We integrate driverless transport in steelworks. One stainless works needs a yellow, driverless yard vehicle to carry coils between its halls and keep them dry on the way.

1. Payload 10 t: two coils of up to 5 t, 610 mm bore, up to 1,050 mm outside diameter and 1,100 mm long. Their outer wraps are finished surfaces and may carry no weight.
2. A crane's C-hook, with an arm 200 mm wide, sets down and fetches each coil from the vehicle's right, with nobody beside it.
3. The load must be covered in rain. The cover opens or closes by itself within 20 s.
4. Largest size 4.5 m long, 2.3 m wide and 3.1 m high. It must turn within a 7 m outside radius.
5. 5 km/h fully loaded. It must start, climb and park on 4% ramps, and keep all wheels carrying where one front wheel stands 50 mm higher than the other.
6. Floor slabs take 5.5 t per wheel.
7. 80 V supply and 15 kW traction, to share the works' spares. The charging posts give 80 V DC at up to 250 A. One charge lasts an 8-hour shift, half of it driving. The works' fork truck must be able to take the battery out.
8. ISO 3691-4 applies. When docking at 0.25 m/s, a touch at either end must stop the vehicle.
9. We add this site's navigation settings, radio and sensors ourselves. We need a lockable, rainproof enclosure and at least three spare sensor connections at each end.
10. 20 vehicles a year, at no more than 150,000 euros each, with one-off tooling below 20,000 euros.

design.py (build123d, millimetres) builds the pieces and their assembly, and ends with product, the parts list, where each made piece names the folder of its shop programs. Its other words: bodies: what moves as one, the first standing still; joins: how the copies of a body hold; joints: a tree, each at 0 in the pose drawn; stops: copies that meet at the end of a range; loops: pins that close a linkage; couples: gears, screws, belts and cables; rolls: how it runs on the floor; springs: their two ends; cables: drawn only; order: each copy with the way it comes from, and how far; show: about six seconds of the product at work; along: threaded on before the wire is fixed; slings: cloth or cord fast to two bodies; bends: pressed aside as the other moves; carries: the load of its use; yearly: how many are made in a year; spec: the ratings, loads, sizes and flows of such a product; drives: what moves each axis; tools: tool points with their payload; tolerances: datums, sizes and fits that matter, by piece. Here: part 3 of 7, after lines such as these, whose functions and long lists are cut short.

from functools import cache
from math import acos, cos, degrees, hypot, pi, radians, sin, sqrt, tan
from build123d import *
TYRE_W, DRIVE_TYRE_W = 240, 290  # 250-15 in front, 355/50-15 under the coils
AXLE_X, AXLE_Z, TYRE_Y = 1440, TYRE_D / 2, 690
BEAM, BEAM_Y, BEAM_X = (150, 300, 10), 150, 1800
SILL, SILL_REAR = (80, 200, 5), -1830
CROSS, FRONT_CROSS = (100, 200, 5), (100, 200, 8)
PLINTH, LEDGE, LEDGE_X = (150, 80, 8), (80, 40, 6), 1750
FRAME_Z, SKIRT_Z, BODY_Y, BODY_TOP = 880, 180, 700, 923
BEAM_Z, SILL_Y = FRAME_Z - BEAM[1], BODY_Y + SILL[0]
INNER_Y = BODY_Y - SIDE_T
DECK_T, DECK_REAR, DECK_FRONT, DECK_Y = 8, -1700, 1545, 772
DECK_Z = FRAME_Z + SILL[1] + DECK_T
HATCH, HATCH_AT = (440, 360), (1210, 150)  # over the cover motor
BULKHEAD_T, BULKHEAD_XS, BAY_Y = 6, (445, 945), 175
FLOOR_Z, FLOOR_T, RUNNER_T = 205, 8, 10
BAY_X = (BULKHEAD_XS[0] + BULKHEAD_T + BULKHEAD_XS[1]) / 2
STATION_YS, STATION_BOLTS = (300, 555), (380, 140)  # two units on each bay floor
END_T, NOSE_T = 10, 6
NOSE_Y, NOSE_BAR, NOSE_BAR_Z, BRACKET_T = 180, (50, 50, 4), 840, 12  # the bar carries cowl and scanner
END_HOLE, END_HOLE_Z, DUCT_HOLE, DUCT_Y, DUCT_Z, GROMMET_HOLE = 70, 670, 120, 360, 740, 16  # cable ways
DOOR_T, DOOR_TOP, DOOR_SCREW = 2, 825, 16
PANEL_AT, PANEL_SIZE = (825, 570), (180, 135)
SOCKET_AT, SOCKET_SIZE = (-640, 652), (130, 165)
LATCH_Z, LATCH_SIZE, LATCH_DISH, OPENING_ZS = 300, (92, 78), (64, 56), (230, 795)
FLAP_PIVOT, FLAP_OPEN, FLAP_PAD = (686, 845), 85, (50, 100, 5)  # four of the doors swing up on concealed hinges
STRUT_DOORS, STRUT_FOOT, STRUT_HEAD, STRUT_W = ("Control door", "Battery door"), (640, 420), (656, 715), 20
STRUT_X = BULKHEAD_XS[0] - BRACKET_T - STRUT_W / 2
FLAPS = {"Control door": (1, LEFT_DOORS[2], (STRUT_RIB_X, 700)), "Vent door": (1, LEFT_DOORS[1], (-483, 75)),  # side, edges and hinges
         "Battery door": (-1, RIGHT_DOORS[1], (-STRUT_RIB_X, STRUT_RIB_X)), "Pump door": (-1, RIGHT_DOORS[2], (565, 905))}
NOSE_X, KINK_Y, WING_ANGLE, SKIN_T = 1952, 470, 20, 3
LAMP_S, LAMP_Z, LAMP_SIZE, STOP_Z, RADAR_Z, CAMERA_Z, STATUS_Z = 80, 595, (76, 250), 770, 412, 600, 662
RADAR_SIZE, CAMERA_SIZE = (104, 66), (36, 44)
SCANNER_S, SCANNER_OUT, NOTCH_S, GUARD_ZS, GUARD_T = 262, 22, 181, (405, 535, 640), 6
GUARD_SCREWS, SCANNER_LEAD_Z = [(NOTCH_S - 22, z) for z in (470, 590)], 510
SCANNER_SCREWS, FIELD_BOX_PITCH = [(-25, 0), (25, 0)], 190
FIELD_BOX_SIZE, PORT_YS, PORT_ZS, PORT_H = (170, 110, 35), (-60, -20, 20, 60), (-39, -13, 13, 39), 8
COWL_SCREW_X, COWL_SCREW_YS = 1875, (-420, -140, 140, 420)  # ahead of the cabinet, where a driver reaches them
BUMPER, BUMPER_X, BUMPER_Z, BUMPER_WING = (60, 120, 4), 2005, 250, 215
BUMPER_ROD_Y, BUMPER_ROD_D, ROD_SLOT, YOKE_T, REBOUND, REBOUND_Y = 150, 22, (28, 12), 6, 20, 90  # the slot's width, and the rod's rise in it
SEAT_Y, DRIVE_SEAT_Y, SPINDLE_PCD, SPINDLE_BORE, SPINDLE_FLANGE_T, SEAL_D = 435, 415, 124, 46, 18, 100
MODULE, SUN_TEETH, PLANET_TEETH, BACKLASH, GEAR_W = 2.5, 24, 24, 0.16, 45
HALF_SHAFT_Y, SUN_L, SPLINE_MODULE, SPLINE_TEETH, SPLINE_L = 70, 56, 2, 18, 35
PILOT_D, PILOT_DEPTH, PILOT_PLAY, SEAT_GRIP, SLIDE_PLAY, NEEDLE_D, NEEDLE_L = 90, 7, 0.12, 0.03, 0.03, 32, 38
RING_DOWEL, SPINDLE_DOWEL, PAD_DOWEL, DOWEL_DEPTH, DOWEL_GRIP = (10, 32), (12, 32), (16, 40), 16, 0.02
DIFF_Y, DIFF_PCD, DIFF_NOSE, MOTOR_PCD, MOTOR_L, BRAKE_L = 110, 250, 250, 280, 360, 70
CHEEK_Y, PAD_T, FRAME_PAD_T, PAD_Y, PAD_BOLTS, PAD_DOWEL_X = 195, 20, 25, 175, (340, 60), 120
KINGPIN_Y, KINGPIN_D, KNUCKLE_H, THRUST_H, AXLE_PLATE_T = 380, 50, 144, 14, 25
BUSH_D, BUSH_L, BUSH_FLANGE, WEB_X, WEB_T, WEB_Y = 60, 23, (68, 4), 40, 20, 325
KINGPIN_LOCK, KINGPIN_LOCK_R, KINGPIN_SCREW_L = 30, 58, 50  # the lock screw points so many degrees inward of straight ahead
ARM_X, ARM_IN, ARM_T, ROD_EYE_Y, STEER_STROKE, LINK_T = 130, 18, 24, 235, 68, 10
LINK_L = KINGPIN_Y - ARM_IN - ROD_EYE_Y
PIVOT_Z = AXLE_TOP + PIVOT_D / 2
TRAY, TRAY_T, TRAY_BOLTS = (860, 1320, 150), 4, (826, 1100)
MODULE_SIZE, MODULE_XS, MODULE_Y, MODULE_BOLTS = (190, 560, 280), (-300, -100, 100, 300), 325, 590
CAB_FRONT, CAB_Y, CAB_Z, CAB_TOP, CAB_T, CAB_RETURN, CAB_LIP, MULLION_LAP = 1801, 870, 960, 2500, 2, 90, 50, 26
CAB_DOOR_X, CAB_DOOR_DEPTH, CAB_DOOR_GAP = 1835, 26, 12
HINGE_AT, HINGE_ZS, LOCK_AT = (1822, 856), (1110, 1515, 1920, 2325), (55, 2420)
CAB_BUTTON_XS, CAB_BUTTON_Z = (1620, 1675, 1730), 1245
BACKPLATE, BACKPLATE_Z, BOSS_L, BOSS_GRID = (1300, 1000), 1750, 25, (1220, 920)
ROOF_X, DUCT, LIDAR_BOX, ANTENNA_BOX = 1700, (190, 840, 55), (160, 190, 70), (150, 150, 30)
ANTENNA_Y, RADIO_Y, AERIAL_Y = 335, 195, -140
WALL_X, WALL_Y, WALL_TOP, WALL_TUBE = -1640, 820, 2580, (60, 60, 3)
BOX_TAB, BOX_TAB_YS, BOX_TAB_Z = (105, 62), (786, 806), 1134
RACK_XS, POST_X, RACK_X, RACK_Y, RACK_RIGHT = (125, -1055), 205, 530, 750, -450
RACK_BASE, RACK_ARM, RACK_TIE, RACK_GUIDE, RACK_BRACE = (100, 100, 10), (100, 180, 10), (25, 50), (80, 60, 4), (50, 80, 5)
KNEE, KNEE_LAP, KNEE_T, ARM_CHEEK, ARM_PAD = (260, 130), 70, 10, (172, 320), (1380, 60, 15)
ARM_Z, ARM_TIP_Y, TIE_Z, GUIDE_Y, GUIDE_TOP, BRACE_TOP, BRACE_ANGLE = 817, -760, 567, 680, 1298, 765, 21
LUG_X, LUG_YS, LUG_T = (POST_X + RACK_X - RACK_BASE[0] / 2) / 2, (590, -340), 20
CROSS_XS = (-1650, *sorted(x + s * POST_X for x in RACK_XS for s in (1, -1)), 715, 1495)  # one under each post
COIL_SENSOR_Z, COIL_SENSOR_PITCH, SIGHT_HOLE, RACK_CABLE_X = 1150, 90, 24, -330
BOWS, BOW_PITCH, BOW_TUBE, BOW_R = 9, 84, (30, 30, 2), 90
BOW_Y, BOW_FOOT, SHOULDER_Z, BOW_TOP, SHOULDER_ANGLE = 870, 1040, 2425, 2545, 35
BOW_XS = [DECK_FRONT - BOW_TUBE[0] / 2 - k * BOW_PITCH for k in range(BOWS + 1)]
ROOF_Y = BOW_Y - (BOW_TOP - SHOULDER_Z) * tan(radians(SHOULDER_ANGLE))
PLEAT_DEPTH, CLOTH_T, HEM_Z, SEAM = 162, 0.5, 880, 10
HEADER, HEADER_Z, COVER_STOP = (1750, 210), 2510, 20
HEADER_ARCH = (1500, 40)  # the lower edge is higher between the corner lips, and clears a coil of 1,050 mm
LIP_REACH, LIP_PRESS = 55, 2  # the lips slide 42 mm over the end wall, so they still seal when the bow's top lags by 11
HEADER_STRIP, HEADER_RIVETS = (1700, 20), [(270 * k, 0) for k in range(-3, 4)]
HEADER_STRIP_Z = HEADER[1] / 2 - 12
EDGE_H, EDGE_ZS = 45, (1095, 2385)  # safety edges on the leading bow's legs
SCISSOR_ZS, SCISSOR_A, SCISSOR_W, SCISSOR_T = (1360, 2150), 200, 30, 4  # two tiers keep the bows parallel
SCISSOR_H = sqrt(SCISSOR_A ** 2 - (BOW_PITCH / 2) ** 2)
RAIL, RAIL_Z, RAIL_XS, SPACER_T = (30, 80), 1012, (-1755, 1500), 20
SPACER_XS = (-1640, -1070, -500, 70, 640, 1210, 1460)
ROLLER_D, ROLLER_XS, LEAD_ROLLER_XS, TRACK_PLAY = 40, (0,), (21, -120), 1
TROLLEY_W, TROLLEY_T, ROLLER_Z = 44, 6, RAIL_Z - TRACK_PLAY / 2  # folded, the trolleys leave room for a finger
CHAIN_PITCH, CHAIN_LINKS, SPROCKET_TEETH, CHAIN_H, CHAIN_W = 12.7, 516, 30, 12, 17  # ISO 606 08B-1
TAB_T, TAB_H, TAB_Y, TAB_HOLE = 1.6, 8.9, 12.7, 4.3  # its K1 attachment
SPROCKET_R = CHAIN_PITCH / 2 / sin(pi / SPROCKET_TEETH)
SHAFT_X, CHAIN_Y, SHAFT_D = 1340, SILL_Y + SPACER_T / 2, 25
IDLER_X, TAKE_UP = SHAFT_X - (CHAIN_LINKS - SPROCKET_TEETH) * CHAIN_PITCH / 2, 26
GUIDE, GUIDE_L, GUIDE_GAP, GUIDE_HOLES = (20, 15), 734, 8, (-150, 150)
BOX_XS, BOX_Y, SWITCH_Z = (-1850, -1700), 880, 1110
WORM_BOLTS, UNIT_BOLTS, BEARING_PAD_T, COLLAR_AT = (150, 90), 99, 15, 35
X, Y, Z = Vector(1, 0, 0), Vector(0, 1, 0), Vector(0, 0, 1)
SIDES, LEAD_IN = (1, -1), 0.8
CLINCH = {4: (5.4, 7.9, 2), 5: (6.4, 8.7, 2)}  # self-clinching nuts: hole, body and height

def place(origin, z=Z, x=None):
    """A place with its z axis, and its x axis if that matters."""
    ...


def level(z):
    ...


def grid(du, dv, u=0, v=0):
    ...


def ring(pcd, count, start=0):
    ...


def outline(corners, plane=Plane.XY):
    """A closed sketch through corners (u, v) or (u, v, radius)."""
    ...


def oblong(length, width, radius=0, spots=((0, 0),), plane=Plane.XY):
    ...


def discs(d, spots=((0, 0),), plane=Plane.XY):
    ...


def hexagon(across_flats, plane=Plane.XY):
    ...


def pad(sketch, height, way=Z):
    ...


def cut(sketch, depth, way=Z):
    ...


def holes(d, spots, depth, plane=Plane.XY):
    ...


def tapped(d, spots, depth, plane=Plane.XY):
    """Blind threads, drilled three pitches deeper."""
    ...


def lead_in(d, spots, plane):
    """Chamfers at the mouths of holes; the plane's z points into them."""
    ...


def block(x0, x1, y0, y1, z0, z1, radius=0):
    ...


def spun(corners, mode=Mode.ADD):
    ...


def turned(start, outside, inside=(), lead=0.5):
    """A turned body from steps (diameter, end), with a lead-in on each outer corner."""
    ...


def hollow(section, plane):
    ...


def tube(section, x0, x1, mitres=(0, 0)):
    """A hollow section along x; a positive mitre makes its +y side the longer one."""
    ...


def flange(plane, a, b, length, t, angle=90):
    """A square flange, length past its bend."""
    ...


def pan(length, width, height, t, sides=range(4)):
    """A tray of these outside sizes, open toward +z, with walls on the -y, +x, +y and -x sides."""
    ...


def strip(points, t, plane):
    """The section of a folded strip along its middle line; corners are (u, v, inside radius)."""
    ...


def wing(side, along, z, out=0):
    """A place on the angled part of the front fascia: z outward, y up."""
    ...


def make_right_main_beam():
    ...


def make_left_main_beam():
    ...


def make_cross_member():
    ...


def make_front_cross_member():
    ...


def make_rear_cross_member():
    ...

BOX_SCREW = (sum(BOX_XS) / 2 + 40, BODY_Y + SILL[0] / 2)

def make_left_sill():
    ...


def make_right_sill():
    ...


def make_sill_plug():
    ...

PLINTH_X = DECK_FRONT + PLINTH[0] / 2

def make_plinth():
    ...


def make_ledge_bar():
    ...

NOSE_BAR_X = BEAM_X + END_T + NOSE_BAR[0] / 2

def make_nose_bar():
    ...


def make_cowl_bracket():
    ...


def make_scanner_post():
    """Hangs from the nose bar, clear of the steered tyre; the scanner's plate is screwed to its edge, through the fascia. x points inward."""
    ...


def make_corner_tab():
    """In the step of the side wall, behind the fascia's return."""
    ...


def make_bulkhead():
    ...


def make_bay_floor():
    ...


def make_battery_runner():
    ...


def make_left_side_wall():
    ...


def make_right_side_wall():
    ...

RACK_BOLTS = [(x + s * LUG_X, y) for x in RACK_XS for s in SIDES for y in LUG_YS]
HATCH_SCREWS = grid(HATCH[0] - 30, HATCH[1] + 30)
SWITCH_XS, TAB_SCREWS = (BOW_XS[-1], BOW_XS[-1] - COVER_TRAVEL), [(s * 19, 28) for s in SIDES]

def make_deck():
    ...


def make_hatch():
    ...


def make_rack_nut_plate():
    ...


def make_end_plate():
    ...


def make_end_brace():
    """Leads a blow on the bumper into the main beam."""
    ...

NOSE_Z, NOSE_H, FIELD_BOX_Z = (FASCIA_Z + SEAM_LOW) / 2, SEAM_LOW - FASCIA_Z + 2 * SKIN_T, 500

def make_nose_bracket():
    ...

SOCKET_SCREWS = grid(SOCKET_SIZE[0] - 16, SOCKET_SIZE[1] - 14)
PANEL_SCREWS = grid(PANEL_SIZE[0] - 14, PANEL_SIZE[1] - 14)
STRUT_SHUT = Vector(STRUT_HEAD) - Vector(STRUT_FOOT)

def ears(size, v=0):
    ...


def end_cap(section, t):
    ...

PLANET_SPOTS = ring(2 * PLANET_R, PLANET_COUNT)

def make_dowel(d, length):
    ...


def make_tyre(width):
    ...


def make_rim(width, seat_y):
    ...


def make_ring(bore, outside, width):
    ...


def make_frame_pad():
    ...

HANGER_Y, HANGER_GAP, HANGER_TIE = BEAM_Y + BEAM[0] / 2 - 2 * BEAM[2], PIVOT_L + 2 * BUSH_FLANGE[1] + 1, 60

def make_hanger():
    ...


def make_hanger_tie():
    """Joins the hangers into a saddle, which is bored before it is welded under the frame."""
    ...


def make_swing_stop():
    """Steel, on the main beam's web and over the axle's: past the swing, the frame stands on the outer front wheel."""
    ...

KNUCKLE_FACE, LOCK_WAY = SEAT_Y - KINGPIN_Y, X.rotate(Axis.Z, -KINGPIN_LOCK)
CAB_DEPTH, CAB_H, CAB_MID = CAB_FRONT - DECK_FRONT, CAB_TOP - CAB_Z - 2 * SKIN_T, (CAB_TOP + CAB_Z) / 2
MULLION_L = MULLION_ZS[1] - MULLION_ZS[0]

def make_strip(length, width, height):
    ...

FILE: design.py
def make_switch_tab():
    with BuildPart() as part:
        block(-30, 30, 2 * SKIN_T, 42, 0, SKIN_T)
        wall = flange(Plane.XY, (-30, 2 * SKIN_T), (30, 2 * SKIN_T), 38, SKIN_T)
        holes(18, [(0, SWITCH_Z - DECK_Z - 2 * SKIN_T)], SKIN_T, wall)
        holes(6.6, TAB_SCREWS, SKIN_T)
    return part.part


# Coil racks
POST_Y, SLEEPER_END = RACK_Y - RACK_ARM[1] / 2, RACK_Y - RACK_BASE[0]
ARM_TOP, BRACE_L = ARM_Z + RACK_ARM[1], (BRACE_TOP - RACK_BASE[1]) / cos(radians(BRACE_ANGLE))


def bar(section, length):
    with BuildPart() as part:
        tube(section, 0, length)
    return part.part


def make_rack_base():
    return bar(RACK_BASE, 2 * RACK_X)


def make_rack_sleeper():
    return bar(RACK_BASE, SLEEPER_END - RACK_RIGHT)


def make_rack_post():
    return bar(RACK_ARM, ARM_Z - RACK_BASE[1])


def make_rack_arm():
    return bar(RACK_ARM, RACK_Y - ARM_TIP_Y)


def make_rack_tie():
    """A flat bar on edge: it props the posts apart, and follows their twist."""
    return make_strip(2 * (POST_X - KNEE_T) - RACK_ARM[0], *RACK_TIE)


def make_guide_post():
    with BuildPart() as part:
        tube(RACK_GUIDE, 0, GUIDE_TOP - ARM_TOP)
        holes(4, [(COIL_SENSOR_Z - ARM_TOP + s * COIL_SENSOR_PITCH / 2, 0) for s in SIDES], RACK_GUIDE[2], level(RACK_GUIDE[1] / 2 - RACK_GUIDE[2]))
        holes(SIGHT_HOLE, [(COIL_SENSOR_Z - ARM_TOP, 0)], RACK_GUIDE[1], level(-RACK_GUIDE[1] / 2))  # the sensor looks through both walls at the coil's face
    return part.part


BRACE_ENDS = (RACK_BRACE[0] / 2 * tan(radians(BRACE_ANGLE)), BRACE_L - RACK_BRACE[0] / 2 / tan(radians(BRACE_ANGLE)))


def make_rack_brace():
    with BuildPart() as part:
        tube(RACK_BRACE, *BRACE_ENDS, (BRACE_ANGLE, 90 - BRACE_ANGLE))
        split(bisect_by=Plane((BRACE_L - 6, 0, 0), z_dir=-X))
    return part.part


def make_base_cap():
    return end_cap(RACK_BASE, SKIN_T)


def make_guide_cap():
    return end_cap(RACK_GUIDE, SKIN_T)


def make_arm_cap():
    with BuildPart() as part:
        pad(oblong(RACK_ARM[0] + 16, RACK_ARM[1] + 16, 10), DECK_T)
    return part.part


def plate(corners, t=DECK_T):
    with BuildPart() as part:
        pad(outline(corners), t)
    return part.part


def make_post_plate():
    return plate([(-100, 12), (100, 12), (100, 90), (56, 395, 10), (-56, 395, 10), (-100, 90)])


def make_post_rib():
    return plate([(0, 0), (20, 0), (10, 270), (0, 270)])


def make_rack_knee():
    """One on each side of the post's foot, lapped on the side walls of post and sleeper, so that no wall is loaded across its face."""
    (long, high), lap = KNEE, KNEE_LAP
    return plate([(-lap, -lap, 20), (long, -lap, 20), (long, 0), (50, 60, 60), (0, high), (-lap, high, 20)], KNEE_T)


def make_arm_cheek():
    """The knee under the arm, on each side. It runs on down the post, and doubles the wall where tie and brace land."""
    (wide, high), long, lap = ARM_CHEEK, KNEE[0], KNEE_LAP
    return plate([(-wide, -lap, 20), (long, -lap, 20), (long, 0), (50, 65, 100), (0, high / 2), (0, high, 20), (-wide, high, 20)], KNEE_T)


def make_arm_pad():
    return make_strip(*ARM_PAD)


def make_guide_plate():
    step = (RACK_GUIDE[0] - RACK_ARM[0]) / 2
    return plate([(0, ARM_Z + KNEE_LAP), (KNEE_T, ARM_Z + KNEE_LAP), (KNEE_T, ARM_Z + 45), (230, ARM_Z + 100, 15), (230, GUIDE_TOP, 10), (step, GUIDE_TOP), (step, ARM_TOP), (0, ARM_TOP)])


def make_cable_clip():
    with BuildPart() as part:
        pad(oblong(30, 16, 3), 2)
        block(-7, 7, -5, 5, 0, 12)
        holes(7, [(0, 6)], 10, Plane.XZ.offset(-5))
    return part.part


def make_rack_lug():
    with BuildPart() as part:
        pad(oblong(RACK_X - POST_X - 1.5 * RACK_BASE[0], 100), LUG_T)
        holes(22, [(0, 0)], LUG_T)
    return part.part


# Cover
BOW_IN, RAIL_Y = BOW_Y - BOW_TUBE[0], SILL_Y + SPACER_T
SHOULDER_L = hypot(BOW_Y - ROOF_Y, BOW_TOP - SHOULDER_Z)
MITRES = (SHOULDER_ANGLE / 2, (90 - SHOULDER_ANGLE) / 2)
BOW_LINE = [(BOW_Y - BOW_TUBE[0] / 2, BOW_FOOT), (BOW_Y - BOW_TUBE[0] / 2, SHOULDER_Z - BOW_TUBE[0] / 2 * tan(radians(MITRES[0]))), (ROOF_Y - BOW_TUBE[0] / 2 * tan(radians(MITRES[1])), BOW_TOP - BOW_TUBE[0] / 2)]


def make_bow():
    with BuildPart() as part:
        with BuildLine(Plane.YZ) as path:
            FilletPolyline(*BOW_LINE, *((-y, z) for y, z in BOW_LINE[::-1]), radius=BOW_R)
        sweep(hollow(BOW_TUBE, Plane((0, *BOW_LINE[0]))), path.line)
    return part.part


def pleat(length, mitres, laps):
    """One fold of cloth from bow to bow: x along the vehicle, y along the bow and z outward.
    It laps the next fold on the bow, and runs on past its mitres by laps, over the panel below."""
    half, lap, crest, t = BOW_PITCH / 2, 9, 15, CLOTH_T
    lean = radians(6.5)  # the legs close toward the crest
    side = [(half + SEAM / 2, t / 2), (half - lap, t / 2, 3), (half - lap - (PLEAT_DEPTH - t / 2) * tan(lean), PLEAT_DEPTH, crest)]
    with BuildPart() as part:
        pad(strip(side + [(-u, *rest) for u, *rest in side[::-1]], t, Plane.XZ.offset(PLEAT_DEPTH)), length + 2 * PLEAT_DEPTH, Y)
        for y, way, mitre in zip((-laps[0], length + laps[1]), SIDES, map(radians, mitres)):
            split(bisect_by=Plane((0, y, 0), z_dir=(0, way * cos(mitre), sin(mitre))))
    return part.part


def make_side_pleat():
    return pleat(SHOULDER_Z - HEM_Z, (0, MITRES[0]), (0, 0))


def make_shoulder_pleat():
    return pleat(SHOULDER_L, MITRES, (SEAM, 0))


def make_roof_pleat():
    return pleat(2 * ROOF_Y, MITRES[1:] * 2, (SEAM, SEAM))


def make_header():
    with BuildPart() as part:
        pad(oblong(*HEADER, 12), DOOR_T)
        cut(oblong(HEADER_ARCH[0], 2 * HEADER_ARCH[1], 12, [(0, -HEADER[1] / 2)]), DOOR_T)
        holes(5.2, [(y, HEADER_STRIP_Z) for y, _ in HEADER_RIVETS], DOOR_T)
    return part.part


def make_header_strip():
    with BuildPart() as part:
        pad(oblong(*HEADER_STRIP, 3), SKIN_T)
        holes(5.2, HEADER_RIVETS, SKIN_T)
    return part.part


# A lip's section: out from the header, and off the face of the wall that it wipes. The raised nose leads it on.
LIP_SECTION = [(0, 0), (4, 0), (4, 9), (LIP_REACH, -LIP_PRESS), (LIP_REACH + 9, 3), (LIP_REACH + 8, 5), (LIP_REACH, 2.5 - LIP_PRESS), (4, 12.5), (0, 12.5)]
CORNER_LIP_L = WALL_TOP - LIP_PRESS - HEADER_Z + HEADER[1] / 2


def lip(length):
    with BuildPart() as part:
        pad(outline(LIP_SECTION, Plane.YZ.offset(-length / 2)), length, X)
    return part.part


def make_cover_lip():
    return lip(HEADER_STRIP[0])


def make_corner_lip():
    return lip(CORNER_LIP_L)


def make_safety_edge():
    """Leads the steel of the leg, and its lips close the gap to the wall's post; z is its length and x points to the wall."""
    half, lip = BOW_TUBE[0] / 2 - 4, BOW_LINE[0][0] - WALL_Y - 0.5
    side = [(0, half), (EDGE_H - 22, half), (EDGE_H - 22, lip), (EDGE_H - 20, lip), (EDGE_H - 17, half), (EDGE_H, half, 9)]
    with BuildPart() as part:
        pad(outline([(u, -v, *r) for u, v, *r in side] + side[::-1]), EDGE_ZS[1] - EDGE_ZS[0])
    return part.part


def trolley(rollers):
    with BuildPart() as part:
        block(-TROLLEY_W / 2, TROLLEY_W / 2, -22, 125, 0, TROLLEY_T, 4)
        if rollers[1:]:
            pad(outline([(min(rollers) - 14, -22, 4), (max(rollers) + 14, -22, 4), (max(rollers) + 14, 60, 4), (-TROLLEY_W / 2, 60), (min(rollers) - 14, 22, 4)]), TROLLEY_T)
        holes(10.2, [(x, 0) for x in rollers], TROLLEY_T)
    return part.part


def make_trolley():
    """One roller, which can't cock in the track: the scissors hold the bow upright."""
    return trolley(ROLLER_XS)


def make_lead_trolley():
    """Its long base keeps the leading bow upright, and through the scissors all the others."""
    return trolley(LEAD_ROLLER_XS)


ROLLER_STUD = TROLLEY_T + 14


def make_track_roller():
    with BuildPart() as part:
        turned(-ROLLER_STUD, [(10, 0), (18, 8), (ROLLER_D, 22)], lead=1)
        cut(hexagon(6, level(17)), 5)
    return part.part


LUG_Z, LUG_H, LUG_SCREW_Y, COVER_STOP_AT = RAIL_Z + SPROCKET_R + TAB_H, 46, CHAIN_Y + TAB_Y, (CHAIN_Y + 2, SWITCH_Z + 2)
TAB_Z = LUG_Z - TAB_T


def make_chain_lug():
    with BuildPart() as part:
        block(CHAIN_Y - 7, BOW_IN - TROLLEY_T, LUG_Z, LUG_Z + LUG_H, 0, PAD_T)
        holes(6, [COVER_STOP_AT], PAD_T)
        holes(4.5, [(LUG_SCREW_Y, PAD_T / 2)], LUG_H, Plane.XZ.offset(-LUG_Z - LUG_H))
    return part.part


def make_chain_attachment():
    with BuildPart() as part:
        block(-5.5, 5.5, CHAIN_Y + 5.8, LUG_SCREW_Y + 7, 0, TAB_T)
        block(-5.5, 5.5, CHAIN_Y + 5.8, CHAIN_Y + 5.8 + TAB_T, CHAIN_H / 2 + TAB_T - TAB_H, 0)
        holes(TAB_HOLE, [(0, LUG_SCREW_Y)], TAB_T)
    return part.part


def make_park_stop():
    """Meets the leading bow's buffer when the cover is folded."""
    return plate([(DECK_Y - 90, 0), (COVER_STOP_AT[0] + 12, 0), (COVER_STOP_AT[0] + 12, 38), (DECK_Y - 15, 38), (DECK_Y - 90, 15)], END_T)


def scissor(spots):
    with BuildPart() as part:
        with BuildSketch() as plan:
            with Locations(((spots[0] + spots[-1]) / 2, 0)):
                SlotCenterToCenter(spots[-1] - spots[0], SCISSOR_W)
        pad(plan.sketch, SCISSOR_T)
        holes(10.2, [(0, 0)], SCISSOR_T)
        holes(8.2, [(x, 0) for x in spots if x], SCISSOR_T)
    return part.part


def make_scissor_arm():
    return scissor((-SCISSOR_A, SCISSOR_A))


def make_scissor_end():
    return scissor((0, SCISSOR_A))


STUD_COLLAR, SCISSOR_GRIP = 2, 2 * SCISSOR_T + 0.4
PIVOT_RIVET, RIVET_HEAD, RIVET_HOLLOW, RIVET_ROLL = (8, 14), (16, 2), (6, 8), (12, 1.6)  # DIN 6791; each across and long


def make_scissor_stud():
    groove = STUD_COLLAR + SCISSOR_GRIP
    with BuildPart() as part:
        turned(0, [(16, STUD_COLLAR), (9.95, groove), (8, groove + 1.05), (9.95, groove + 3.5)], lead=0)
    return part.part


def make_rivet(d, grip):
    r, high = 0.875 * d, 0.6 * d
    with BuildPart() as part:
        spun([(0, high), (r, high, high - 0.3), (r, 0), (d / 2, 0), (d / 2, -grip), (r, -grip), (r, -grip - high, high - 0.3), (0, -grip - high)])
    return part.part


def make_scissor_rivet():
    """Only its hollow tail is rolled over, to a stop that leaves the arms their end play. The solid shank doesn't swell, so they turn on it."""
    (r, long), (head, high), (bore, deep), (rim, roll) = ((d / 2, h) for d, h in (PIVOT_RIVET, RIVET_HEAD, RIVET_HOLLOW, RIVET_ROLL))
    end = -SCISSOR_GRIP - roll
    with BuildPart() as part:
        spun([(0, high), (head, high, high - 0.3), (head, 0), (r, 0), (r, -SCISSOR_GRIP), (rim, -SCISSOR_GRIP), (rim, end, roll - 0.6), (bore, end, roll - 0.6), (bore, deep - long), (0, deep - long)])
    return part.part


def make_e_clip():
    with BuildPart() as part:
        turned(0, [(16, 1)], [(8, 1)], 0)
        cut(outline([(-3.3, 0), (3.3, 0), (5, 9), (-5, 9)]), 1)
    return part.part


TRACK_H = ROLLER_D + TRACK_PLAY
RAIL_HALF = [(0, RAIL[1] / 2, 1), (RAIL[0], RAIL[1] / 2, 2), (RAIL[0], 11), (RAIL[0] - 3, 11), (RAIL[0] - 3, TRACK_H / 2), (4, TRACK_H / 2)]
RAIL_SECTION = [(u, -v, *r) for u, v, *r in RAIL_HALF] + RAIL_HALF[::-1]
RAIL_VOIDS = [[(u, s * v) for u, v in ((4, TRACK_H / 2 + 4), (RAIL[0] - 3, TRACK_H / 2 + 4), (RAIL[0] - 3, RAIL[1] / 2 - 3), (4, RAIL[1] / 2 - 3))[::s]] for s in SIDES]


def make_cover_rail():
    start = Plane.YZ.offset(RAIL_XS[0])
    with BuildPart() as part:
        pad(outline([c[:2] for c in RAIL_SECTION], start), RAIL_XS[1] - RAIL_XS[0], X)
        for void in RAIL_VOIDS:
            cut(outline(void, start), RAIL_XS[1] - RAIL_XS[0], X)
        holes(9, [(x, 0) for x in SPACER_XS], 4, Plane.XZ.offset(-4))
    return part.part


def make_rail_spacer():
    with BuildPart() as part:
        pad(oblong(60, 60, 5), SPACER_T)
        holes(8, [(0, 0)], SPACER_T)
    return part.part


def make_chain_guide():
    """Short lengths with wide holes, free to grow in the sun."""
    with BuildPart() as part:
        block(-GUIDE_L / 2, GUIDE_L / 2, 0, GUIDE[0], -GUIDE[1] / 2, GUIDE[1] / 2)
        holes(7, [(x, 0) for x in GUIDE_HOLES], GUIDE[0], Plane.XZ.offset(-GUIDE[0]))
    return part.part


def make_chain():
    with BuildPart() as part:
        with BuildSketch(level(-CHAIN_W / 2)) as loop:
            SlotCenterToCenter(SHAFT_X - IDLER_X, 2 * SPROCKET_R + CHAIN_H)
            SlotCenterToCenter(SHAFT_X - IDLER_X, 2 * SPROCKET_R - CHAIN_H, mode=Mode.SUBTRACT)
        pad(loop.sketch, CHAIN_W)
    return part.part


def sprocket_disc():
    turned(-3.6, [(2 * SPROCKET_R - CHAIN_H, 3.6)], lead=0)
    holes(8.5, ring(2 * SPROCKET_R - CHAIN_H, SPROCKET_TEETH), 8, level(-4))


def make_sprocket():
    with BuildPart() as part:
        sprocket_disc()
        turned(-25, [(46, 0)])
        holes(SHAFT_D + SLIDE_PLAY, [(0, 0)], 30, level(-25))
        lead_in(SHAFT_D, [(0, 0)], level(-25))
        cut(oblong(SHAFT_D + 6.6, 8, plane=level(-25)) & oblong(40, 40, 0, [(20, 0)], level(-25)), 30)
    return part.part


def make_idler():
    with BuildPart() as part:
        sprocket_disc()
        holes(35.05, [(0, 0)], 8, level(-4))
    return part.part


def make_idler_sleeve():
    with BuildPart() as part:
        turned(-SPACER_T / 2, [(76, -3.7), (35, 3.7), (46, 7)], [(16, 7)])
    return part.part


TENSION_Y, TENSION_T = SILL_Y - SILL[2] - PAD_T / 2, 6


def make_tension_block():
    """Inside the sill, under the idler's bolt: a screw draws it to the rear before the bolt is tightened."""
    with BuildPart() as part:
        block(-52, 40, -30, 30, 0, PAD_T, 5)
        holes(17.5, [(0, 0)], PAD_T)
        holes(10, [(0, PAD_T / 2)], 52, Plane.YZ.offset(-52))
    return part.part


def make_tension_plate():
    with BuildPart() as part:  # across the sill's end
        block(BODY_Y + 1 - TENSION_Y, SILL_Y - 1 - TENSION_Y, -25, 25, 0, TENSION_T, 3)
        holes(11, [(0, 0)], TENSION_T)
    return part.part


SHAFT_END, KEY_L, KEY_W, KEY_DEPTH = CHAIN_Y + 3, 25, 8, 4
KEY_YS = (-SHAFT_END + 2 + KEY_L / 2, BEAM_Y, SHAFT_END - 2 - KEY_L / 2)
SLEEVE_YS, END_WASHER_T = (BODY_Y - BEARING_PAD_T - 5, CHAIN_Y - 25), 5

def make_cover_shaft():
    with BuildPart() as part:
        pad(discs(SHAFT_D, plane=Plane.YZ.offset(-SHAFT_END)), 2 * SHAFT_END, X)
        chamfer(part.edges().filter_by(GeomType.CIRCLE), 0.5)
        for end in (Plane.YZ.offset(-SHAFT_END), -Plane.YZ.offset(SHAFT_END)):
            tapped(8, [(0, 0)], 18, end)
        cut(oblong(KEY_L, KEY_W, 3.99, [(y, 0) for y in KEY_YS], level(SHAFT_D / 2 - KEY_DEPTH)), KEY_DEPTH)  # DIN 6885 keyways
    return part.part


def make_shaft_spacer():
    """From the bearing to the sprocket: it sets the chain's line."""
    with BuildPart() as part:
        turned(0, [(34, SLEEVE_YS[1] - SLEEVE_YS[0])], [(SHAFT_D + 1, SLEEVE_YS[1] - SLEEVE_YS[0])], 0)
    return part.part


def make_shaft_washer():
    with BuildPart() as part:
        turned(0, [(36, END_WASHER_T)])
        with Locations((0, 0, END_WASHER_T)):
            CounterSinkHole(4.5, 9, counter_sink_angle=90)
    return part.part


def make_key():
    with BuildPart() as part:
        pad(oblong(KEY_L, KEY_W, 3.99), 7)
    return part.part


def make_flange_bearing():
    with BuildPart() as part:
        pad(discs(70), 30)
        pad(oblong(UNIT_BOLTS + 25, 26, 12), 16)
        holes(52.05, [(0, 0)], 30)
        holes(11.5, [(s * UNIT_BOLTS / 2, 0) for s in SIDES], 16)
    return part.part


def make_bearing_pad():
    with BuildPart() as part:
        pad(oblong(UNIT_BOLTS + 31, 70, 8), BEARING_PAD_T)
        holes(40, [(0, 0)], BEARING_PAD_T)
        holes(10, [(s * UNIT_BOLTS / 2, 0) for s in SIDES], BEARING_PAD_T)
    return part.part


def make_bearing_insert():
    with BuildPart() as part:
        turned(5, [(52, 27), (37, 40)], [(SHAFT_D, 40)])
        holes(6, [(0, COLLAR_AT)], 20, Plane.YZ)
    return part.part


def make_gearmotor():
    """y is the hollow shaft; the foot stands on the main beam."""
    foot = FRAME_Z - RAIL_Z
    with BuildPart() as part:
        pad(oblong(WORM_BOLTS[0] + 24, WORM_BOLTS[1] + 24, 6, plane=level(foot)), 10)
        block(-58, 58, -42, 42, foot, 0, 6)
        pad(discs(116, plane=Plane.XZ.offset(-42)), 84, -Y)
        pad(discs(62, [(0, -50)], Plane.YZ.offset(-100)), 50, X)
        pad(discs(100, [(0, -50)], Plane.YZ.offset(-290)), 195, X)
        holes(40.05, [(0, 0)], 84, Plane.XZ.offset(-42))
        holes(9, grid(*WORM_BOLTS), 10, level(foot))
    return part.part


def make_gearmotor_output():
    with BuildPart() as part:
        turned(-46, [(48, -42.1), (40, 42.1), (48, 46)], [(SHAFT_D, 46)])
        cut(oblong(SHAFT_D / 2 + 3.3, 8, 0, [(SHAFT_D / 4 + 1.65, 0)], level(-46)), 92)
    return part.part


BOX_SIZE = (BOX_Y - BODY_Y - 1, SILL[1] + 2 * CAB_T, BOX_XS[1] - BOX_XS[0])


def make_idler_box():
    with BuildPart() as part:
        pan(*BOX_SIZE, CAB_T, (0, 1, 2))
        holes(5.5, [(BOX_SCREW[1] - BOX_Y + BOX_SIZE[0] / 2, BOX_SCREW[0] - BOX_XS[0])], BOX_SIZE[1], Plane.XZ.offset(-BOX_SIZE[1] / 2))
    return part.part


def make_box_tab():
    """Stands on the idler box, and ties it to the wall's post."""
    foot = FRAME_Z + SILL[1] + CAB_T
    with BuildPart() as part:
        block(BOX_Y - 5 - BOX_TAB[0], BOX_Y - 5, foot, foot + BOX_TAB[1], 0, SKIN_T)
        holes(5.5, [(y, BOX_TAB_Z) for y in BOX_TAB_YS], SKIN_T)
    return part.part


# Lamps, sensors and controls; z points out of the panel
LENSES = {"Amber lens": (78, 50), "Red lens": (0, 104), "White lens": (-78, 50)}  # middle and height


def make_lamp_body():
    with BuildPart() as part:
        pad(oblong(*LAMP_SIZE, 12), 8)
        holes(5.5, [(0, s * (LAMP_SIZE[1] / 2 - 10)) for s in SIDES], 8)
    return part.part


def make_lens(height):
    with BuildPart() as part:
        pad(oblong(LAMP_SIZE[0] - 12, height, 5), 12)
        chamfer(part.edges().group_by(Axis.Z)[-1], 3)
    return part.part


def make_flush_sensor(size, radius, depth):
    with BuildPart() as part:
        pad(oblong(size[0] + 4, size[1] + 4, radius + 2), 2)
        pad(oblong(12, size[1] + 28, 5), 2)
        pad(oblong(size[0] - 1, size[1] - 1, radius), depth, -Z)
        holes(4.5, ears(size), 2)
    return part.part


def make_stop_button():
    with BuildPart() as part:
        spun([(0, -38), (11, -38), (11, 0), (15, 0), (15, 6), (11, 6), (11, 14), (19, 16), (19, 28, 7), (0, 28)])
    return part.part


def make_push_button():
    with BuildPart() as part:
        turned(-40, [(22, 0), (30, 7), (22, 11)], lead=1)
    return part.part


def make_panel_nut(d):
    return make_nut(d, d + 6, 5)


def make_grommet(wall, hole=GROMMET_HOLE):
    with BuildPart() as part:
        turned(-2, [(hole + 1, 0), (hole, wall), (hole + 3, wall + 2)], [(hole - 8, wall + 2)], 0)
    return part.part


def make_remote_control():
    with BuildPart() as part:
        pad(oblong(140, 260, 25), 115)
        cut(oblong(120, 240, 16, plane=level(80)), 35)
        cut(oblong(160, 120, 0, plane=level(90)), 25)
        pad(discs(22, [(0, s * 70) for s in SIDES], level(80)), 32)  # joysticks
    return part.part


def make_scanner():
    with BuildPart() as part:
        turned(0, [(90, 142), (60, 196), (90, 244)], lead=2)
        tapped(5, SCANNER_SCREWS, 10)
    return part.part


def make_scanner_window():
    with BuildPart() as part:
        spun([(30, 142), (38, 142), (43, 196), (30, 196)])
    return part.part


def make_touch_panel():
    with BuildPart() as part:
        pad(oblong(*PANEL_SIZE, 6), 6)
        pad(oblong(PANEL_SIZE[0] - 31, PANEL_SIZE[1] - 31, 3), 36, -Z)
        cut(oblong(PANEL_SIZE[0] - 44, PANEL_SIZE[1] - 40, plane=level(4)), 2)
        holes(4.5, PANEL_SCREWS, 6)
    return part.part


def make_charging_socket():
    with BuildPart() as part:
        pad(oblong(*SOCKET_SIZE, 8), 3)
        pad(oblong(SOCKET_SIZE[0] - 17, SOCKET_SIZE[1] - 33, 8), 80, -Z)
        cut(oblong(SOCKET_SIZE[0] - 25, SOCKET_SIZE[1] - 41, 6, plane=level(3)), 55, -Z)
        pad(discs(70, plane=level(-52)), 35)
        holes(14, [(-17, 0), (17, 0)], 30, level(-47))
        holes(4.5, SOCKET_SCREWS, 3)
    return part.part


def make_socket_lid():
    with BuildPart() as part:
        turned(-17, [(76, -9)], lead=2)
        block(-12, 12, -48, -30, -13, -9, 3)
    return part.part


def make_status_lamp():
    with BuildPart() as part:
        spun([(0, -22), (4, -22), (4, 0), (7, 0), (7, 5, 4), (0, 5)])
    return part.part


def make_fixed_sensor(length, width, height, pitch, hole, foot):
    """A small case between two screws."""
    with BuildPart() as part:
        pad(oblong(pitch + 14, width, 3), foot)
        pad(oblong(length, width, 3), height)
        holes(hole, [(s * pitch / 2, 0) for s in SIDES], foot)
    return part.part


def make_field_box():
    with BuildPart() as part:
        add(make_fixed_sensor(*FIELD_BOX_SIZE, FIELD_BOX_PITCH, 5.5, 11))
        pad(discs(12, [(y, z) for y in PORT_YS for z in PORT_ZS], level(FIELD_BOX_SIZE[2])), PORT_H)
    return part.part


def make_coil_sensor():
    with BuildPart() as part:
        add(make_fixed_sensor(70, 36, 55, COIL_SENSOR_PITCH, 4.5, 4))
        pad(discs(SIGHT_HOLE - 4), 12, -Z)  # the lens stands in the post's sight hole
    return part.part


def make_inductive_switch():
    with BuildPart() as part:
        turned(-45, [(18, 15)])
    return part.part


# Standard fasteners
HEADS = {"ISO4762": {4: (7, 4), 5: (8.5, 5), 6: (10, 6), 8: (13, 8), 10: (16, 10), 12: (18, 12), 16: (24, 16)},
         "ISO7380": {3: (5.7, 1.65), 4: (7.6, 2.2), 5: (9.5, 2.75), 6: (10.5, 3.3), 8: (14, 4.4), 10: (17.5, 5.5)},
         "ISO4017": {8: (13, 5.3), 10: (16, 6.4), 16: (24, 10), 20: (30, 12.5)}, "ISO10642": {5: (11.2, 3.1), 8: (17.9, 4.95)}, "ISO4026": {6: (6, 0), 8: (8, 0), 12: (12, 0)}}


@cache
def make_screw(standard, d, length):
    across, high = HEADS[standard][d]
    with BuildPart() as part:
        pad(discs(d), length, -Z)
        if standard == "ISO4017":
            pad(hexagon(across), high)
        else:
            if standard == "ISO10642":
                spun([(0, 0), (0, -high), (d / 2, -high), (across / 2, 0)])
            elif high:
                spun([(0, 0), (across / 2, 0), (across / 2, high, 0.8 * high if standard == "ISO7380" else d / 10), (0, high)])
            cut(hexagon(0.6 * d, level(high * (standard != "ISO10642"))), 0.4 * d, -Z)
    return part.part


def make_shoulder_screw(shoulder, length, d, reach, head, high):
    """z = 0 is the step from thread to shoulder."""
    with BuildPart() as part:
        turned(-reach, [(d, 0), (shoulder - 0.04, length), (head, length + high)], lead=0.3)
        cut(hexagon(shoulder / 2, level(length + high)), 0.6 * high, -Z)
    return part.part


def make_nut(d, across, high, collar=0):
    with BuildPart() as part:
        pad(hexagon(across), high)
        pad(discs(0.92 * across), high + collar)
        holes(d, [(0, 0)], high + collar)
    return part.part


def make_clinch_nut(d):
    hole, body, high = CLINCH[d]
    with BuildPart() as part:
        turned(-0.9, [(hole, 0), (body, high)], [(d, high)], 0)
    return part.part


# Places
def upright(y, x=0, z=0):
    """For a plate drawn in side view; its thickness runs from y toward -y."""
    return place((x, y, z), -Y, X)


def across(x, y=0, z=0, way=1):
    """For a plate drawn in end view; its thickness runs along way * x."""
    return place((x, y, z), X * way, Y * way)


def on(base, spots, z=0):
    return [base * Pos(u, v, z) for u, v in spots]


def under(base, spots, z=0):
    return [p * FLIP for p in on(base, spots, z)]


def at(places, piece):
    return [p * piece for p in places]


def both(frames, *places):
    return [frame * p for frame in frames for p in places]


FLIP, ALONG_Y = Rot(X=180), Rot(Z=90)
ENDS = [Location(), Rot(Z=180)]  # front and rear, or left and right
CORNERS = [(end, side) for end in SIDES for side in SIDES]
WHEEL_ENDS = [place((end * AXLE_X, side * (SEAT_Y if end > 0 else DRIVE_SEAT_Y), AXLE_Z), Y * side, X * -side) for end, side in CORNERS]
FRONT_ENDS, REAR_ENDS = WHEEL_ENDS[:2], WHEEL_ENDS[2:]
CAP_ENDS = both(FRONT_ENDS, Pos(0, 0, DRIVE_SEAT_Y - SEAT_Y)) + REAR_ENDS
FRONT_WHEELS, REAR_WHEELS = both(FRONT_ENDS, Pos(0, 0, TYRE_Y - TYRE_W / 2 - SEAT_Y)), both(REAR_ENDS, Pos(0, 0, TYRE_Y - DRIVE_TYRE_W / 2 - DRIVE_SEAT_Y))
PLANETS = [p for end in REAR_ENDS for p in on(end, PLANET_SPOTS)]
HALF_SHAFTS = both(REAR_ENDS, Pos(0, 0, HALF_SHAFT_Y - DRIVE_SEAT_Y) * Rot(Z=180 / SUN_TEETH))
MOTOR = across(DIFF_NOSE - AXLE_X, 0, AXLE_Z)
KNUCKLES = [Pos(AXLE_X, KINGPIN_Y, AXLE_Z), Pos(AXLE_X, -KINGPIN_Y, AXLE_Z) * FLIP]
KINGPINS = [Pos(AXLE_X, 0, AXLE_Z) * side * Pos(0, KINGPIN_Y) for side in ENDS]
PIN_SEATS = [Pos(AXLE_X, side * KINGPIN_Y, AXLE_Z) * Rot(Z=90 - side * KINGPIN_LOCK) for side in SIDES]
PIN_LOCKS = lambda r, z=0: both(KNUCKLES, place(LOCK_WAY * r + Z * z, LOCK_WAY, Z))
CYLINDER, PIVOT = place((AXLE_X - ARM_X, 0, AXLE_Z), Y, X), across(AXLE_X, 0, PIVOT_Z)
LINK_EYES = [Pos(AXLE_X - ARM_X, side * y, AXLE_Z) for side in SIDES for y in (ROD_EYE_Y, ROD_EYE_Y + LINK_L)]
STATIONS = [Pos(end * BAY_X, side * y, FLOOR_Z) for end, side in CORNERS for y in STATION_YS]
TRAY_AT = Pos(0, 0, FLOOR_Z + RUNNER_T)
MODULES = on(TRAY_AT, [(x, side * MODULE_Y) for side in SIDES for x in MODULE_XS[::side]], TRAY_T)
LEFT_SKIN, RIGHT_SKIN = upright(BODY_Y + DOOR_T), upright(-BODY_Y)
FLAP_HINGES = [Pos(x, side * FLAP_PIVOT[0], FLAP_PIVOT[1]) * ENDS[side < 0] for side, _, xs in FLAPS.values() for x in xs]
FLAP_SCREWS = lambda spots, y: both(FLAP_HINGES, *(place((u, y - FLAP_PIVOT[0], z), Y) for u, z in spots))
STRUTS = [place((STRUT_X, side * STRUT_FOOT[0], STRUT_FOOT[1]), (0, side * STRUT_SHUT.X, STRUT_SHUT.Y), X) for side in SIDES]
STRUT_EYES = [across(STRUT_X + way * STRUT_W / 2, side * y, z, way) for side in SIDES for way, (y, z) in zip(SIDES, (STRUT_FOOT, STRUT_HEAD))]
LATCHES = [place((sum(door) / 2, side * (BODY_Y + DOOR_T), LATCH_Z), Y * side, X * -side) for side, door, _ in FLAPS.values()]
WINGS = lambda z: both(ENDS, *(wing(side, LAMP_S, z) for side in SIDES))
EARS = lambda z: [p for radar in WINGS(RADAR_Z) for p in on(radar, ears(RADAR_SIZE), z)] + both(ENDS, *on(across(NOSE_X), ears(CAMERA_SIZE, CAMERA_Z), z))
LAMP_SCREWS = lambda z: both(WINGS(LAMP_Z), *(Pos(0, s * (LAMP_SIZE[1] / 2 - 10), z) for s in SIDES))
GUARD = lambda z: place(wing(-1, SCANNER_S, z, SCANNER_OUT).position, Z, -wing(-1, 0, 0).x_axis.direction)
BUMPER_WINGS = [place((BUMPER_X, side * KINK_Y, BUMPER_Z), Z * -side, wing(side, 0, 0).x_axis.direction * side) for side in SIDES]
BUMPER_RODS = lambda x, y=BUMPER_ROD_Y: both(ENDS, *(place((x, side * y, BUMPER_Z), -X, Z) for side in SIDES))
FLANKS = lambda y, t, x=0, z=0: [upright(y + t, x, z), upright(-y, x, z)]  # a plate drawn in side view, left and right, with its inner face at y
FIELD_BOX = across(BEAM_X + END_T + NOSE_T, 0, FIELD_BOX_Z)
BULKHEADS = [across(end * (x + BULKHEAD_T / 2) - side * BULKHEAD_T / 2, way=side) for end, side in CORNERS for x in BULKHEAD_XS]
PLATE_AT = across(DECK_FRONT + CAB_T + BOSS_L + SKIN_T, 0, BACKPLATE_Z)
HINGES = [[Pos(HINGE_AT[0], side * HINGE_AT[1], z) for z in HINGE_ZS] for side in SIDES]
LOCKS = [across(CAB_DOOR_X, side * LOCK_AT[0], LOCK_AT[1]) for side in SIDES]
CAB_BUTTONS = [place((x, CAB_Y, CAB_BUTTON_Z), Y) for x in CAB_BUTTON_XS]
DUCT_TOP = CAB_TOP + DUCT[2]
ROOF_FITTINGS = [Pos(ROOF_X, y, DUCT_TOP + z) for y, z in ((0, LIDAR_BOX[2]), (ANTENNA_Y, ANTENNA_BOX[2]), (-ANTENNA_Y, ANTENNA_BOX[2]), (RADIO_Y, 0), (-RADIO_Y, 0), (AERIAL_Y, 0))]
MULLION_SCREWS = lambda x, way: [across(x, 0, CAB_MID + s * (MULLION_L / 2 + MULLION_LAP), way) for s in SIDES]
WALL_MID = WALL_X - WALL_TUBE[1] / 2
RACKS = [Pos(x, 0, DECK_Z) for x in RACK_XS]
POSTS = both(RACKS, *(Pos(side * POST_X, 0) for side in SIDES))
KNEES = lambda z, way: both(POSTS, *(place((side * (RACK_ARM[0] + KNEE_T) / 2 + way * KNEE_T / 2, RACK_Y - RACK_ARM[1], z), X * -way, -Y) for side in SIDES))
BRACES = [Pos(side * (POST_X + RACK_ARM[0] / 2 + KNEE_T + BRACE_L * sin(radians(BRACE_ANGLE))), RACK_Y - RACK_BASE[0] / 2, RACK_BASE[1]) * Rot(Y=-side * BRACE_ANGLE) * place((0, 0, 0), Y * side, Z) * Pos(0, -RACK_BRACE[0] / 2) for side in SIDES]
COIL_SENSORS = both(RACKS, place((-POST_X, GUIDE_Y + RACK_GUIDE[1] / 2, COIL_SENSOR_Z), Y, Z))
RAILS = lambda y, z: [Pos(0, y, z), Pos(0, -y, z) * FLIP]
OUTWARD = lambda x, y, z: [place((x, side * y, z), Y * side, X) for side in SIDES]
INWARD = lambda x, y, z: [place((x, side * y, z), Y * -side, X) for side in SIDES]
PLEATS = [Pos(x - BOW_PITCH / 2, 0) for x in BOW_XS[:-1]]
SCISSORS = [(z, side) for z in SCISSOR_ZS for side in SIDES]
STUDS = [p for x in BOW_XS for z in SCISSOR_ZS for p in INWARD(x, BOW_IN, z)]
BOXES = [place((BOX_XS[0], side * (BOX_Y - BOX_SIZE[0] / 2), FRAME_Z + SILL[1] / 2), X, Y * side) for side in SIDES]
GEARMOTOR, BEARINGS = Pos(SHAFT_X, BEAM_Y, RAIL_Z), INWARD(SHAFT_X, BODY_Y - BEARING_PAD_T, RAIL_Z)
TROLLEYS = lambda xs: [p for x in xs for p in (upright(BOW_IN, x, ROLLER_Z), upright(TROLLEY_T - BOW_IN, x, ROLLER_Z))]
ROLLERS = [x + u for x in BOW_XS[1:] for u in (LEAD_ROLLER_XS if x == BOW_XS[-1] else ROLLER_XS)]
LEAD = [Pos(BOW_XS[-1], 0) * side for side in ENDS]
HEADER_X = BOW_XS[-1] - BOW_TUBE[0] / 2
STRIP_AT = across(HEADER_X - DOOR_T, 0, HEADER_Z + HEADER_STRIP_Z, -1)


def scissor_arms(k, ways):
    """The outer and the inner arm at bow k, in each set of scissors; ways are (forward, up) of each."""
    return [place((BOW_XS[k], side * (BOW_IN - STUD_COLLAR - layer * (SCISSOR_T + 0.2)), z), Y * -side, (dx * BOW_PITCH / 2, 0, dz * SCISSOR_H)) for z, side in SCISSORS for layer, (dx, dz) in enumerate(ways)]


# Screws without a lock nut go in with thread-locking compound; those of the axles and wheels are class 10.9 or better.
FASTENERS = {
    "Wheel bolt": ("ISO4017", 16, 35), "Spindle screw": ("ISO4762", 12, 45), "Drum screw": ("ISO4762", 10, 25), "Cap screw": ("ISO10642", 8, 70), "Oil plug": ("ISO7380", 10, 12),
    "Ring screw": ("ISO10642", 8, 90), "Carrier screw": ("ISO4026", 8, 25), "Drain plug": ("ISO4026", 12, 16),
    "Flange screw": ("ISO4762", 16, 55), "Motor screw": ("ISO4762", 12, 40), "Brake screw": ("ISO4762", 8, 80), "Encoder screw": ("ISO4762", 4, 10), "Axle bolt": ("ISO4017", 20, 40),
    "Kingpin cap screw": ("ISO4762", 6, 16), "Cylinder screw": ("ISO4762", 12, 40), "Sensor screw": ("ISO4762", 5, 16), "Pivot bolt": ("ISO4017", 16, 35),
    "Module screw": ("ISO4762", 8, 20), "Tray bolt": ("ISO4017", 10, 30), "Unit screw": ("ISO4762", 8, 16), "Door screw": ("ISO7380", 5, 8), "Panel screw": ("ISO7380", 4, 12), "Socket screw": ("ISO7380", 4, 8),
    "Fascia screw": ("ISO7380", 6, 10), "Corner screw": ("ISO7380", 6, 10), "Cowl screw": ("ISO7380", 6, 12), "Lamp screw": ("ISO7380", 5, 16), "Ear screw": ("ISO7380", 4, 8), "Guard screw": ("ISO7380", 8, 25),
    "Scanner screw": ("ISO4762", 5, 12), "Field box screw": ("ISO4762", 5, 16), "Mullion screw": ("ISO7380", 5, 10), "Tongue screw": ("ISO7380", 4, 10), "Entry screw": ("ISO4762", 5, 20),
    "Cabinet bolt": ("ISO4017", 8, 35), "Cabinet back bolt": ("ISO4017", 8, 12), "Hinge screw": ("ISO7380", 5, 8), "Backplate screw": ("ISO4762", 8, 16), "Device screw": ("ISO4762", 5, 10), "Board screw": ("ISO7380", 3, 6),
    "Wall bolt": ("ISO4017", 10, 25), "Rack bolt": ("ISO4017", 20, 50), "Coil sensor screw": ("ISO4762", 4, 10), "Hatch screw": ("ISO7380", 6, 10), "Tab screw": ("ISO7380", 6, 10),
    "Rail screw": ("ISO7380", 8, 16), "Guide screw": ("ISO7380", 5, 25), "Idler bolt": ("ISO4017", 16, 40), "Lug screw": ("ISO4762", 4, 55), "Collar screw": ("ISO4026", 6, 6),
    "Bearing screw": ("ISO4762", 10, 30), "Gearmotor screw": ("ISO4762", 8, 20), "Box screw": ("ISO7380", 5, 8), "Box tab screw": ("ISO7380", 5, 8), "Tension screw": ("ISO4017", 10, 50), "Shaft screw": ("ISO10642", 8, 20),
    "Latch screw": ("ISO7380", 4, 8), "Flap base screw": ("ISO7380", 5, 10), "Flap leaf screw": ("ISO7380", 5, 16), "Sill bar screw": ("ISO10642", 5, 16), "Skin screw": ("ISO7380", 4, 8)}
screws = lambda name, places: at(places, make_screw(*FASTENERS[name]))

if __name__ == "__main__":
    washer, lock_nut = make_ring(17, 30, 3), make_nut(16, 24, 14.8, 4.8)
    assembly = Compound(children=[
        Pos(0, -BEAM_Y, BEAM_Z + BEAM[1] / 2) * make_right_main_beam(),  # Right main beam-1
        Pos(0, BEAM_Y, BEAM_Z + BEAM[1] / 2) * make_left_main_beam(),  # Left main beam-1
        Pos(CROSS_XS[0], 0, FRAME_Z + CROSS[1] / 2) * ALONG_Y * make_rear_cross_member(),  # Rear cross member-1
        *at([Pos(x, 0, FRAME_Z + CROSS[1] / 2) * ALONG_Y for x in CROSS_XS[1:-1]], make_cross_member()),  # Cross member
        Pos(CROSS_XS[-1], 0, FRAME_Z + CROSS[1] / 2) * ALONG_Y * make_front_cross_member(),  # Front cross member-1
        Pos(0, BODY_Y + SILL[0] / 2, FRAME_Z + SILL[1] / 2) * make_left_sill(),  # Left sill-1
        Pos(0, -BODY_Y - SILL[0] / 2, FRAME_Z + SILL[1] / 2) * make_right_sill(),  # Right sill-1
        Pos(PLINTH_X, 0, FRAME_Z + PLINTH[1] / 2) * ALONG_Y * make_plinth(),  # Plinth-1
        *at(both(ENDS, Pos(LEDGE_X, 0, FRAME_Z + LEDGE[1] / 2) * ALONG_Y), make_ledge_bar()),  # Ledge bar
        *at(both(ENDS, Pos(NOSE_BAR_X, 0, NOSE_BAR_Z) * ALONG_Y), make_nose_bar()),  # Nose bar
        *at(both(ENDS, *(upright(y + BRACKET_T / 2) for y in COWL_SCREW_YS)), make_cowl_bracket()),  # Cowl bracket
        *at(both(ENDS, wing(-1, GUARD_SCREWS[0][0] + PAD_T / 2, 0, -SKIN_T) * Rot(Y=90)), make_scanner_post()),  # Scanner post
        *at(both(ENDS, *FLANKS(BODY_Y - SKIN_T - FLOOR_T, FLOOR_T)), make_corner_tab()),  # Corner tab
        *at(OUTWARD(IDLER_X - TAKE_UP / 2, BODY_Y, RAIL_Z), make_sill_plug()),  # Sill plug
        *at(BULKHEADS, make_bulkhead()),  # Bulkhead
        *at(both(BULKHEADS, Pos(DUCT_Y, DUCT_Z)), make_grommet(BULKHEAD_T, DUCT_HOLE)),  # Bulkhead grommet
        *at([Pos(end * BAY_X, 0, FLOOR_Z - FLOOR_T) * side for end in SIDES for side in ENDS], make_bay_floor()),  # Bay floor
        *at(both(ENDS, Pos(0, 0, FLOOR_Z)), make_battery_runner()),  # Battery runner
        upright(BODY_Y) * make_left_side_wall(),  # Left side wall-1
        upright(-INNER_Y) * make_right_side_wall(),  # Right side wall-1
        Pos(0, 0, DECK_Z - DECK_T) * make_deck(),  # Deck-1
        *at(on(Location(), RACK_BOLTS, DECK_Z - DECK_T - PAD_T), make_rack_nut_plate()),  # Rack nut plate
        *at([p for x in RACK_XS for p in (Pos(x + RACK_CABLE_X, SILL_Y - 20, DECK_Z - DECK_T - SILL[2]), upright(BODY_Y + SILL[2], x + RACK_CABLE_X, FRAME_Z + SILL[1] / 2))], make_grommet(SILL[2])),  # Sill grommet
        *at([Pos(x + 120, -620, DECK_Z - DECK_T) for x in SWITCH_XS], make_grommet(DECK_T)),  # Deck grommet
        Pos(*HATCH_AT, DECK_Z) * make_hatch(),  # Hatch-1
        *screws("Hatch screw", on(Pos(*HATCH_AT, DECK_Z), HATCH_SCREWS, SKIN_T)),  # Hatch screw
        *at(both(ENDS, across(BEAM_X)), make_end_plate()),  # End plate
        *at(both(ENDS, upright(HANGER_Y, BEAM_X), upright(END_T - HANGER_Y, BEAM_X)), make_end_brace()),  # End brace
        *at(both(ENDS, across(BEAM_X + END_T, 0, NOSE_Z)), make_nose_bracket()),  # Nose bracket
        *at(both(ENDS, across(BEAM_X, 0, END_HOLE_Z)), make_grommet(END_T + NOSE_T, END_HOLE)),  # End grommet
        *at([Pos(-AXLE_X, side * PAD_Y, BEAM_Z - FRAME_PAD_T) for side in SIDES], make_frame_pad()),  # Frame pad
        *at([Pos(PAD_DOWEL_X - AXLE_X, side * PAD_Y, BEAM_Z - PAD_DOWEL[1]) for side in SIDES], make_dowel(*PAD_DOWEL)),  # Pad dowel
        *at([across(AXLE_X + way * HANGER_GAP / 2, 0, PIVOT_Z, way) for way in SIDES], make_hanger()),  # Hanger
        *at([Pos(AXLE_X, side * (HANGER_Y - HANGER_TIE / 2), BEAM_Z - PAD_T) for side in SIDES], make_hanger_tie()),  # Hanger tie
        *at([across(AXLE_X + way * (WEB_X + WEB_T / 2) - side * AXLE_PLATE_T / 2, way=side) for way, side in CORNERS], make_swing_stop()),  # Swing stop

        *at(FRONT_WHEELS, make_tyre(TYRE_W)),  # Tyre
        *at(FRONT_WHEELS, make_rim(TYRE_W, SEAT_Y)),  # Rim
        *at(REAR_WHEELS, make_tyre(DRIVE_TYRE_W)),  # Drive tyre
        *at(REAR_WHEELS, make_rim(DRIVE_TYRE_W, DRIVE_SEAT_Y)),  # Drive rim
